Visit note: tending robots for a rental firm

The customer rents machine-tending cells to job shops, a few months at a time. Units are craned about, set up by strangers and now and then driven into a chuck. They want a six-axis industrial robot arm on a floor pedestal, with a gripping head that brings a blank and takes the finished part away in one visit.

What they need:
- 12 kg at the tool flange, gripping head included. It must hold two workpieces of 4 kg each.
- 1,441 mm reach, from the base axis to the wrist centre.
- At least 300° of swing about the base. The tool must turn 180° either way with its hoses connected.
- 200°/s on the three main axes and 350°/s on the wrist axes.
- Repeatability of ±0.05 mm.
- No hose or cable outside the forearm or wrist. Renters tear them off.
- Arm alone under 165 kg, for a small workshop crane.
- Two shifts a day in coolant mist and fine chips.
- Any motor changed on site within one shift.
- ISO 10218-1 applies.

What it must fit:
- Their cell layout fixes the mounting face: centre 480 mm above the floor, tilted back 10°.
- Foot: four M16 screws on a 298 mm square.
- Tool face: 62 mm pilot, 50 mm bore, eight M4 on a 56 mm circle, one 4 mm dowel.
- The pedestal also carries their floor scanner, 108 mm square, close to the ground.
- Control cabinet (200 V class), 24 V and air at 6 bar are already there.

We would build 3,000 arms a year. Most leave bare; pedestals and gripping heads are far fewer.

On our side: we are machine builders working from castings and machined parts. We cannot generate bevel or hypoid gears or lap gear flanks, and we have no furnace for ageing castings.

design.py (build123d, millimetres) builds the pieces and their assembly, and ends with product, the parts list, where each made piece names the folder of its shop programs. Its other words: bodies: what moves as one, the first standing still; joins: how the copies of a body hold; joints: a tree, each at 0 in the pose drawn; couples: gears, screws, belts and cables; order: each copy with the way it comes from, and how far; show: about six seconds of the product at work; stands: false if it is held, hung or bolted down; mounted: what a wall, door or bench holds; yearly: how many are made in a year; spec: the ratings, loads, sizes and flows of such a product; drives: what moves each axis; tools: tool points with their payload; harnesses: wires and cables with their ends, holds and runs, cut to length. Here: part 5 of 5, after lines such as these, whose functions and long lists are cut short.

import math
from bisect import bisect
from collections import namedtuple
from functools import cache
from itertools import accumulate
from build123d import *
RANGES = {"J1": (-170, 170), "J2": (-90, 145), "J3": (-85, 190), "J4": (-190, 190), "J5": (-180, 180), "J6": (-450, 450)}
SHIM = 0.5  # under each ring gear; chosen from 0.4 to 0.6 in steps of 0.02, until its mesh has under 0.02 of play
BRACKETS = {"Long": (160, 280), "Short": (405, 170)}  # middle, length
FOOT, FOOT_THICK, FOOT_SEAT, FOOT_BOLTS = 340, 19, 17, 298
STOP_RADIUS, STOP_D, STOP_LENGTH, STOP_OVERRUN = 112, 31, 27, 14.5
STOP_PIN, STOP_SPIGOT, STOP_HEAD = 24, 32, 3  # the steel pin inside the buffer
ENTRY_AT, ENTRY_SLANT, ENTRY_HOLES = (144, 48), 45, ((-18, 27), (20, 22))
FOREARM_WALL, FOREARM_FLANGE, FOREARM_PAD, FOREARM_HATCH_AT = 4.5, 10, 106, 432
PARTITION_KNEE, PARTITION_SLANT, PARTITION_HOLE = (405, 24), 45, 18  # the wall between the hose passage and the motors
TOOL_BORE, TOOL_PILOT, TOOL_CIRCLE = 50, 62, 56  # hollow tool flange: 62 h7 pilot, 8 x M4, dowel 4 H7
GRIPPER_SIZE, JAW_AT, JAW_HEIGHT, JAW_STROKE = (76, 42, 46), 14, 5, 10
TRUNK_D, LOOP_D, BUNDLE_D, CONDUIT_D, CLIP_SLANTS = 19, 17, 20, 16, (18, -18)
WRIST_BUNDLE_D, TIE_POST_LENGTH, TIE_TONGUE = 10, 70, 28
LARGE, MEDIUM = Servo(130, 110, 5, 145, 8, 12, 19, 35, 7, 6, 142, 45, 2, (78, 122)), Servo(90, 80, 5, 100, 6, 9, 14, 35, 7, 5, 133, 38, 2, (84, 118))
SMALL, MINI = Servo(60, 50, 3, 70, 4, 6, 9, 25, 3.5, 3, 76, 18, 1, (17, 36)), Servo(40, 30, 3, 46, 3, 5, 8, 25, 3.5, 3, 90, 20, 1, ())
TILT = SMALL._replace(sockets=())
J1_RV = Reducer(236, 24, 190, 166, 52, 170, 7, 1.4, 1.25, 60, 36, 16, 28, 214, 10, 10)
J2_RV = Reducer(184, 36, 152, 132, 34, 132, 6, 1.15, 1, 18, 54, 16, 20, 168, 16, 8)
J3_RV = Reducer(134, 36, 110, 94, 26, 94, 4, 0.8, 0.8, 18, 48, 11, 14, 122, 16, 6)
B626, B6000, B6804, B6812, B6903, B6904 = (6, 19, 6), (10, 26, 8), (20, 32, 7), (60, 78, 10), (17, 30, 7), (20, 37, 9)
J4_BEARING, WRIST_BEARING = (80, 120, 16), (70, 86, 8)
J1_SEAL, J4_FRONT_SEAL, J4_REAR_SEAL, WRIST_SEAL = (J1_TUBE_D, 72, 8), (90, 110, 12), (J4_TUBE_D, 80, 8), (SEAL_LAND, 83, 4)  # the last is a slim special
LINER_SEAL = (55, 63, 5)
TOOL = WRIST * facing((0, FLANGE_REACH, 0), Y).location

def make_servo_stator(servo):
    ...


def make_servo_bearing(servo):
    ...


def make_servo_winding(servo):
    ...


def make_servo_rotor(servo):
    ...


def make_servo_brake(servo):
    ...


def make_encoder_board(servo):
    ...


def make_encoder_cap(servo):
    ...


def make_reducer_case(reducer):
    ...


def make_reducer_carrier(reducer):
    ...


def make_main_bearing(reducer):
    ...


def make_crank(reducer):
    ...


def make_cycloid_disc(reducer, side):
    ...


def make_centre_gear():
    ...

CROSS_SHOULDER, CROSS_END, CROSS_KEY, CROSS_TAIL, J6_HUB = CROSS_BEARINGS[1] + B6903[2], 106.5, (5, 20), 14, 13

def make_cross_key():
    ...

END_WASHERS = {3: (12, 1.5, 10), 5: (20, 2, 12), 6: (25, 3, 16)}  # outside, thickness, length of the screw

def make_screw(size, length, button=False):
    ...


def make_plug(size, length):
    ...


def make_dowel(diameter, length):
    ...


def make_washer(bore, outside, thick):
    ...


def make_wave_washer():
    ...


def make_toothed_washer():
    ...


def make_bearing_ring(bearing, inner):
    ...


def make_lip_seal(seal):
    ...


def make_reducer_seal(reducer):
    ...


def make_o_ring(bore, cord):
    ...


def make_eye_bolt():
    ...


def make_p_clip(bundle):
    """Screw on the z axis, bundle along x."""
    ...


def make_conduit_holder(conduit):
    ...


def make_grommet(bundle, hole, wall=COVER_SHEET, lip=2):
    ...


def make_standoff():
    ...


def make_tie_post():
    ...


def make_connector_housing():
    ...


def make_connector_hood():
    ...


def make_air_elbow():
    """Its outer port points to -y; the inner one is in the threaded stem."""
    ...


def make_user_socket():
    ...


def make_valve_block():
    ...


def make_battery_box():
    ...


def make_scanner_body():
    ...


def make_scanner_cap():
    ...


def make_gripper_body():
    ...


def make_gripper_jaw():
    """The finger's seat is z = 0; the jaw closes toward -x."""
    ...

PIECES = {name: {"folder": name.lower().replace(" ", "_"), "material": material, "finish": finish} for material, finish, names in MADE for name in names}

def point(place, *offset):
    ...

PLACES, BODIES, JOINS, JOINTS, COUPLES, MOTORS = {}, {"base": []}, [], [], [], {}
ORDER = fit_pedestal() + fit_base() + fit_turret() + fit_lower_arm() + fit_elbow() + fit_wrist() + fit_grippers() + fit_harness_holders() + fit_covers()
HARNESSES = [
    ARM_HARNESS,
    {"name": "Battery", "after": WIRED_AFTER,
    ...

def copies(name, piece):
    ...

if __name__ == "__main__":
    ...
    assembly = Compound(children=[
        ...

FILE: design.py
        *copies("Scanner", make_scanner_body()),  # Scanner
        *copies("Scanner cap", make_scanner_cap()),  # Scanner cap
        *copies("J1 centre gear", make_centre_gear()),  # J1 centre gear
        *copies("Centre bearing inner", make_bearing_ring(B6812, inner=True)),  # Centre bearing inner
        *copies("Centre bearing outer", make_bearing_ring(B6812, inner=False)),  # Centre bearing outer
        *copies("J1 reducer case", make_reducer_case(J1_RV)),  # J1 reducer case
        *copies("J1 reducer carrier", make_reducer_carrier(J1_RV)),  # J1 reducer carrier
        *copies("J1 reducer seal", make_reducer_seal(J1_RV)),  # J1 reducer seal
        *copies("J1 reducer main bearing", make_main_bearing(J1_RV)),  # J1 reducer main bearing
        *copies("J1 reducer crank", make_crank(J1_RV)),  # J1 reducer crank
        *copies("J1 reducer disc A", make_cycloid_disc(J1_RV, 1)),  # J1 reducer disc A
        *copies("J1 reducer disc B", make_cycloid_disc(J1_RV, -1)),  # J1 reducer disc B
        *copies("Large motor stator", make_servo_stator(LARGE)),  # Large motor stator
        *copies("Large motor winding", make_servo_winding(LARGE)),  # Large motor winding
        *copies("Large motor brake", make_servo_brake(LARGE)),  # Large motor brake
        *copies("Large motor encoder", make_encoder_board(LARGE)),  # Large motor encoder
        *copies("Large motor cap", make_encoder_cap(LARGE)),  # Large motor cap
        *copies("Large motor rotor", make_servo_rotor(LARGE)),  # Large motor rotor
        *copies("Large motor bearing", make_servo_bearing(LARGE)),  # Large motor bearing
        *copies("Grease plug", make_plug(10, 8)),  # Grease plug
        *copies("Battery box", make_battery_box()),  # Battery box
        *copies("Eye bolt", make_eye_bolt()),  # Eye bolt
        *copies("P-clip 19", make_p_clip(TRUNK_D)),  # P-clip 19
        *copies("P-clip 17", make_p_clip(LOOP_D)),  # P-clip 17
        *copies("J2 reducer case", make_reducer_case(J2_RV)),  # J2 reducer case
        *copies("J2 reducer carrier", make_reducer_carrier(J2_RV)),  # J2 reducer carrier
        *copies("J2 reducer seal", make_reducer_seal(J2_RV)),  # J2 reducer seal
        *copies("J2 reducer main bearing", make_main_bearing(J2_RV)),  # J2 reducer main bearing
        *copies("J2 reducer crank", make_crank(J2_RV)),  # J2 reducer crank
        *copies("J2 reducer disc A", make_cycloid_disc(J2_RV, 1)),  # J2 reducer disc A
        *copies("J2 reducer disc B", make_cycloid_disc(J2_RV, -1)),  # J2 reducer disc B
        *copies("J3 reducer case", make_reducer_case(J3_RV)),  # J3 reducer case
        *copies("J3 reducer carrier", make_reducer_carrier(J3_RV)),  # J3 reducer carrier
        *copies("J3 reducer seal", make_reducer_seal(J3_RV)),  # J3 reducer seal
        *copies("J3 reducer main bearing", make_main_bearing(J3_RV)),  # J3 reducer main bearing
        *copies("J3 reducer crank", make_crank(J3_RV)),  # J3 reducer crank
        *copies("J3 reducer disc A", make_cycloid_disc(J3_RV, 1)),  # J3 reducer disc A

        *copies("J3 reducer disc B", make_cycloid_disc(J3_RV, -1)),  # J3 reducer disc B
        *copies("P-clip 20", make_p_clip(BUNDLE_D)),  # P-clip 20
        *copies("Conduit holder", make_conduit_holder(CONDUIT_D)),  # Conduit holder
        *copies("Small motor stator", make_servo_stator(SMALL)),  # Small motor stator
        *copies("Small motor winding", make_servo_winding(SMALL)),  # Small motor winding
        *copies("Small motor brake", make_servo_brake(SMALL)),  # Small motor brake
        *copies("Small motor encoder", make_encoder_board(SMALL)),  # Small motor encoder
        *copies("Small motor cap", make_encoder_cap(SMALL)),  # Small motor cap
        *copies("Small motor rotor", make_servo_rotor(SMALL)),  # Small motor rotor
        *copies("Small motor bearing", make_servo_bearing(SMALL)),  # Small motor bearing
        *copies("Air elbow", make_air_elbow()),  # Air elbow
        *copies("Tie post", make_tie_post()),  # Tie post
        *copies("P-clip 10", make_p_clip(WRIST_BUNDLE_D)),  # P-clip 10
        *copies("User socket", make_user_socket()),  # User socket
        *copies("Valve block", make_valve_block()),  # Valve block
        *copies("Medium motor stator", make_servo_stator(MEDIUM)),  # Medium motor stator
        *copies("Medium motor winding", make_servo_winding(MEDIUM)),  # Medium motor winding
        *copies("Medium motor brake", make_servo_brake(MEDIUM)),  # Medium motor brake
        *copies("Medium motor encoder", make_encoder_board(MEDIUM)),  # Medium motor encoder
        *copies("Medium motor cap", make_encoder_cap(MEDIUM)),  # Medium motor cap
        *copies("Medium motor rotor", make_servo_rotor(MEDIUM)),  # Medium motor rotor
        *copies("Medium motor bearing", make_servo_bearing(MEDIUM)),  # Medium motor bearing
        *copies("Key", make_cross_key()),  # Key
        *copies("Tilt motor stator", make_servo_stator(TILT)),  # Tilt motor stator
        *copies("Tilt motor winding", make_servo_winding(TILT)),  # Tilt motor winding
        *copies("Tilt motor brake", make_servo_brake(TILT)),  # Tilt motor brake
        *copies("Tilt motor encoder", make_encoder_board(TILT)),  # Tilt motor encoder
        *copies("Tilt motor cap", make_encoder_cap(TILT)),  # Tilt motor cap
        *copies("Tilt motor rotor", make_servo_rotor(TILT)),  # Tilt motor rotor
        *copies("Tilt motor bearing", make_servo_bearing(TILT)),  # Tilt motor bearing
        *copies("Wrist motor stator", make_servo_stator(MINI)),  # Wrist motor stator
        *copies("Wrist motor winding", make_servo_winding(MINI)),  # Wrist motor winding
        *copies("Wrist motor brake", make_servo_brake(MINI)),  # Wrist motor brake
        *copies("Wrist motor encoder", make_encoder_board(MINI)),  # Wrist motor encoder
        *copies("Wrist motor cap", make_encoder_cap(MINI)),  # Wrist motor cap
        *copies("Wrist motor rotor", make_servo_rotor(MINI)),  # Wrist motor rotor
        *copies("Wrist motor bearing", make_servo_bearing(MINI)),  # Wrist motor bearing
        *copies("Gripper body", make_gripper_body()),  # Gripper body
        *copies("Gripper jaw", make_gripper_jaw()),  # Gripper jaw
        *copies("Standoff", make_standoff()),  # Standoff
        *copies("Connector housing", make_connector_housing()),  # Connector housing
        *copies("Connector hood", make_connector_hood()),  # Connector hood
        *copies("Grommet 20", make_grommet(BUNDLE_D, ENTRY_HOLES[0][1])),  # Grommet 20
        *copies("Grommet 16", make_grommet(CONDUIT_D, ENTRY_HOLES[1][1])),  # Grommet 16
        *copies("Grommet 10", make_grommet(WRIST_BUNDLE_D, PARTITION_HOLE, FOREARM_WALL, lip=1)),  # Grommet 10
        *copies("Bearing 60x78x10 inner", make_bearing_ring(B6812, inner=True)),  # Bearing 60x78x10 inner
        *copies("Bearing 60x78x10 outer", make_bearing_ring(B6812, inner=False)),  # Bearing 60x78x10 outer
        *copies("Bearing 70x86x8 inner", make_bearing_ring(WRIST_BEARING, inner=True)),  # Bearing 70x86x8 inner
        *copies("Bearing 70x86x8 outer", make_bearing_ring(WRIST_BEARING, inner=False)),  # Bearing 70x86x8 outer
        *copies("Bearing 80x120x16 inner", make_bearing_ring(J4_BEARING, inner=True)),  # Bearing 80x120x16 inner
        *copies("Bearing 80x120x16 outer", make_bearing_ring(J4_BEARING, inner=False)),  # Bearing 80x120x16 outer
        *copies("Bearing 20x37x9 inner", make_bearing_ring(B6904, inner=True)),  # Bearing 20x37x9 inner
        *copies("Bearing 20x37x9 outer", make_bearing_ring(B6904, inner=False)),  # Bearing 20x37x9 outer
        *copies("Bearing 626 inner", make_bearing_ring(B626, inner=True)),  # Bearing 626 inner
        *copies("Bearing 626 outer", make_bearing_ring(B626, inner=False)),  # Bearing 626 outer
        *copies("Bearing 6000 inner", make_bearing_ring(B6000, inner=True)),  # Bearing 6000 inner
        *copies("Bearing 6000 outer", make_bearing_ring(B6000, inner=False)),  # Bearing 6000 outer
        *copies("Bearing 6804 inner", make_bearing_ring(B6804, inner=True)),  # Bearing 6804 inner
        *copies("Bearing 6804 outer", make_bearing_ring(B6804, inner=False)),  # Bearing 6804 outer
        *copies("Bearing 6903 inner", make_bearing_ring(B6903, inner=True)),  # Bearing 6903 inner
        *copies("Bearing 6903 outer", make_bearing_ring(B6903, inner=False)),  # Bearing 6903 outer
        *copies("Button screw M4x8", make_screw(4, 8, button=True)),  # Button screw M4x8
        *copies("Button screw M4x10", make_screw(4, 10, button=True)),  # Button screw M4x10
        *copies("Button screw M5x10", make_screw(5, 10, button=True)),  # Button screw M5x10
        *copies("Button screw M6x12", make_screw(6, 12, button=True)),  # Button screw M6x12
        *copies("Dowel 4x10", make_dowel(4, 10)),  # Dowel 4x10
        *copies("Dowel 5x14", make_dowel(5, 14)),  # Dowel 5x14
        *copies("Dowel 6x32", make_dowel(6, 32)),  # Dowel 6x32
        *copies("Dowel 10x24", make_dowel(10, 24)),  # Dowel 10x24
        *copies("O-ring 30x1", make_o_ring(30, 1)),  # O-ring 30x1
        *copies("O-ring 50x1", make_o_ring(50, 1)),  # O-ring 50x1
        *copies("O-ring 52x2", make_o_ring(52, 2)),  # O-ring 52x2
        *copies("O-ring 58x2", make_o_ring(58, 2)),  # O-ring 58x2
        *copies("O-ring 62x2", make_o_ring(62, 2)),  # O-ring 62x2
        *copies("O-ring 80x2", make_o_ring(80, 2)),  # O-ring 80x2
        *copies("O-ring 84x2", make_o_ring(84, 2)),  # O-ring 84x2
        *copies("O-ring 90x2", make_o_ring(90, 2)),  # O-ring 90x2
        *copies("O-ring 106x2", make_o_ring(106, 2)),  # O-ring 106x2
        *copies("O-ring 110x2", make_o_ring(110, 2)),  # O-ring 110x2
        *copies("O-ring 122x2", make_o_ring(122, 2)),  # O-ring 122x2
        *copies("O-ring 142x2", make_o_ring(142, 2)),  # O-ring 142x2
        *copies("O-ring 148x2", make_o_ring(148, 2)),  # O-ring 148x2
        *copies("O-ring 186x2", make_o_ring(186, 2)),  # O-ring 186x2
        *copies("Screw M3x6", make_screw(3, 6)),  # Screw M3x6
        *copies("Screw M3x8", make_screw(3, 8)),  # Screw M3x8
        *copies("Screw M3x10", make_screw(3, 10)),  # Screw M3x10
        *copies("Screw M3x12", make_screw(3, 12)),  # Screw M3x12
        *copies("Screw M3x25", make_screw(3, 25)),  # Screw M3x25
        *copies("Screw M3x30", make_screw(3, 30)),  # Screw M3x30
        *copies("Screw M4x10", make_screw(4, 10)),  # Screw M4x10
        *copies("Screw M4x14", make_screw(4, 14)),  # Screw M4x14
        *copies("Screw M4x16", make_screw(4, 16)),  # Screw M4x16
        *copies("Screw M4x20", make_screw(4, 20)),  # Screw M4x20
        *copies("Screw M4x25", make_screw(4, 25)),  # Screw M4x25
        *copies("Screw M5x6", make_screw(5, 6)),  # Screw M5x6
        *copies("Screw M5x8", make_screw(5, 8)),  # Screw M5x8
        *copies("Screw M5x12", make_screw(5, 12)),  # Screw M5x12
        *copies("Screw M5x14", make_screw(5, 14)),  # Screw M5x14
        *copies("Screw M5x16", make_screw(5, 16)),  # Screw M5x16
        *copies("Screw M5x25", make_screw(5, 25)),  # Screw M5x25
        *copies("Screw M5x50", make_screw(5, 50)),  # Screw M5x50
        *copies("Screw M5x80", make_screw(5, 80)),  # Screw M5x80
        *copies("Screw M6x12", make_screw(6, 12)),  # Screw M6x12
        *copies("Screw M6x16", make_screw(6, 16)),  # Screw M6x16
        *copies("Screw M6x20", make_screw(6, 20)),  # Screw M6x20
        *copies("Screw M6x25", make_screw(6, 25)),  # Screw M6x25
        *copies("Screw M6x40", make_screw(6, 40)),  # Screw M6x40
        *copies("Screw M6x70", make_screw(6, 70)),  # Screw M6x70
        *copies("Screw M6x80", make_screw(6, 80)),  # Screw M6x80
        *copies("Screw M8x25", make_screw(8, 25)),  # Screw M8x25
        *copies("Screw M8x30", make_screw(8, 30)),  # Screw M8x30
        *copies("Screw M8x70", make_screw(8, 70)),  # Screw M8x70
        *copies("Screw M10x30", make_screw(10, 30)),  # Screw M10x30
        *copies("Screw M12x25", make_screw(12, 25)),  # Screw M12x25
        *copies("Screw M16x40", make_screw(16, 40)),  # Screw M16x40
        *copies("Shaft seal 50x72x8", make_lip_seal(J1_SEAL)),  # Shaft seal 50x72x8
        *copies("Shaft seal 55x63x5", make_lip_seal(LINER_SEAL)),  # Shaft seal 55x63x5
        *copies("Shaft seal 60x80x8", make_lip_seal(J4_REAR_SEAL)),  # Shaft seal 60x80x8
        *copies("Shaft seal 75x83x4", make_lip_seal(WRIST_SEAL)),  # Shaft seal 75x83x4
        *copies("Shaft seal 90x110x12", make_lip_seal(J4_FRONT_SEAL)),  # Shaft seal 90x110x12
        *copies("Stop buffer", make_washer(STOP_PIN, STOP_D, STOP_LENGTH - STOP_HEAD)),  # Stop buffer
        *copies("J6 ring shim", make_washer(CROSS_TAIL + 0.1, 20, SHIM)),  # J6 ring shim
        *copies("Wave washer", make_wave_washer()),  # Wave washer
        *copies("Toothed washer M5", make_toothed_washer()),  # Toothed washer M5
        *copies("Washer M3x12", make_washer(3.2, *END_WASHERS[3][:2])),  # Washer M3x12
        *copies("Washer M5x20", make_washer(5.3, *END_WASHERS[5][:2])),  # Washer M5x20
        *copies("Washer M5", make_washer(5.3, 10, 1)),  # Washer M5
        *copies("Washer M6x25", make_washer(6.4, *END_WASHERS[6][:2])),  # Washer M6x25
        *copies("Washer M12", make_washer(13, 24, 2.5)),  # Washer M12
        *copies("Washer M16", make_washer(17, 30, 3)),  # Washer M16
    ])

# Rated and peak torque, and speed. The wrist's ratings are its motors' times 37.4, 31.6 and 44.4, less 15% of losses; its peaks are what its gears carry.
# Its allowed load moments are 26, 26 and 11 N m; J5 also bears 22/48 of the moment on J6.
DRIVES = {"J1": (490, 1000, 260), "J2": (600, 1500, 240), "J3": (245, 612, 260), "J4": (40, 66, 430), "J5": (34, 58, 450), "J6": (18, 30, 720)}
product = {
    "name": "Six-axis hollow-wrist industrial robot, 12 kg, 1441 mm, on an inclined pedestal",
    "yearly": 3000,  # of the arm; pedestal and grippers come from a cell builder, who makes far fewer
    "pieces": PIECES,
    "bodies": BODIES,
    "joins": JOINS,
    "joints": JOINTS,
    "couples": COUPLES,
    "drives": [*[{"joint": axis, "by": [MOTORS[axis]["stator"], MOTORS[axis]["rotor"]], "rated": rated, "peak": peak, "speed": speed, "brake": True,
                  **({"with": "J5"} if axis == "J6" else {})} for axis, (rated, peak, speed) in DRIVES.items()],
               *[{"joint": f"jaw {k}a", "by": [f"Gripper body-{k}", f"Gripper jaw-{2 * k - 1}"], "rated": 250, "peak": 250, "speed": 100} for k in (1, 2)]],
    "tools": [{"on": "Tool flange-1", "at": point(TOOL), "payload_kg": 12}],  # the grippers count toward it, and its centre may lie 145 ahead of the flange
    "order": ORDER,
    # The controller stands in its own cabinet and fuses each rail; its stop circuit cuts the amplifiers and drops the brakes. Through the base connector come:
    # 200 V three-phase from six amplifiers (7.5, 7.5, 4, 2.6, 2.6 and 1.8 A r.m.s. over a cycle) and 24 V, 0.6 A for each brake, on one power plug a motor;
    # 5 V, 0.75 A for the six encoders and their data pairs, by the junction board, which adds 6 V from the backup cells behind a 250 mA fuse;
    # 24 V, 0.4 A for the two gripper valves and the user socket. The scanner has its own 24 V, 0.3 A cable. Air comes at 6 bar.
    "harnesses": HARNESSES,
    "show": [{"move": {"J2": 35, "J3": -35, "J5": -30, "J6": 180, "jaw 1a": JAW_STROKE}, "seconds": 1.3}, {"move": {"jaw 1a": 0}, "seconds": 0.3},
             {"move": {"J1": 90, "J2": -20, "J3": -10, "J4": 90, "J5": 60}, "seconds": 1.4},
             {"move": {"J2": 25, "J3": 10, "J6": -90, "jaw 2a": JAW_STROKE}, "seconds": 1.2}, {"move": {"jaw 2a": 0}, "seconds": 0.3},
             {"move": dict.fromkeys(RANGES, 0), "seconds": 1.5}],
    "stands": False,
    "mounted": [f"{size} bracket sole-{k}" for size in BRACKETS for k in (1, 2)],  # by eight M16 floor anchors, which belong to the floor
    "spec": {"grams": 145000 + 97000 + 3000,  # robot, pedestal and grippers; the last two are estimates
             "mates": [["Tool flange-1", f"PCD {TOOL_CIRCLE}"], ["Base-1", f"holes {FOOT_BOLTS}"]]},
}
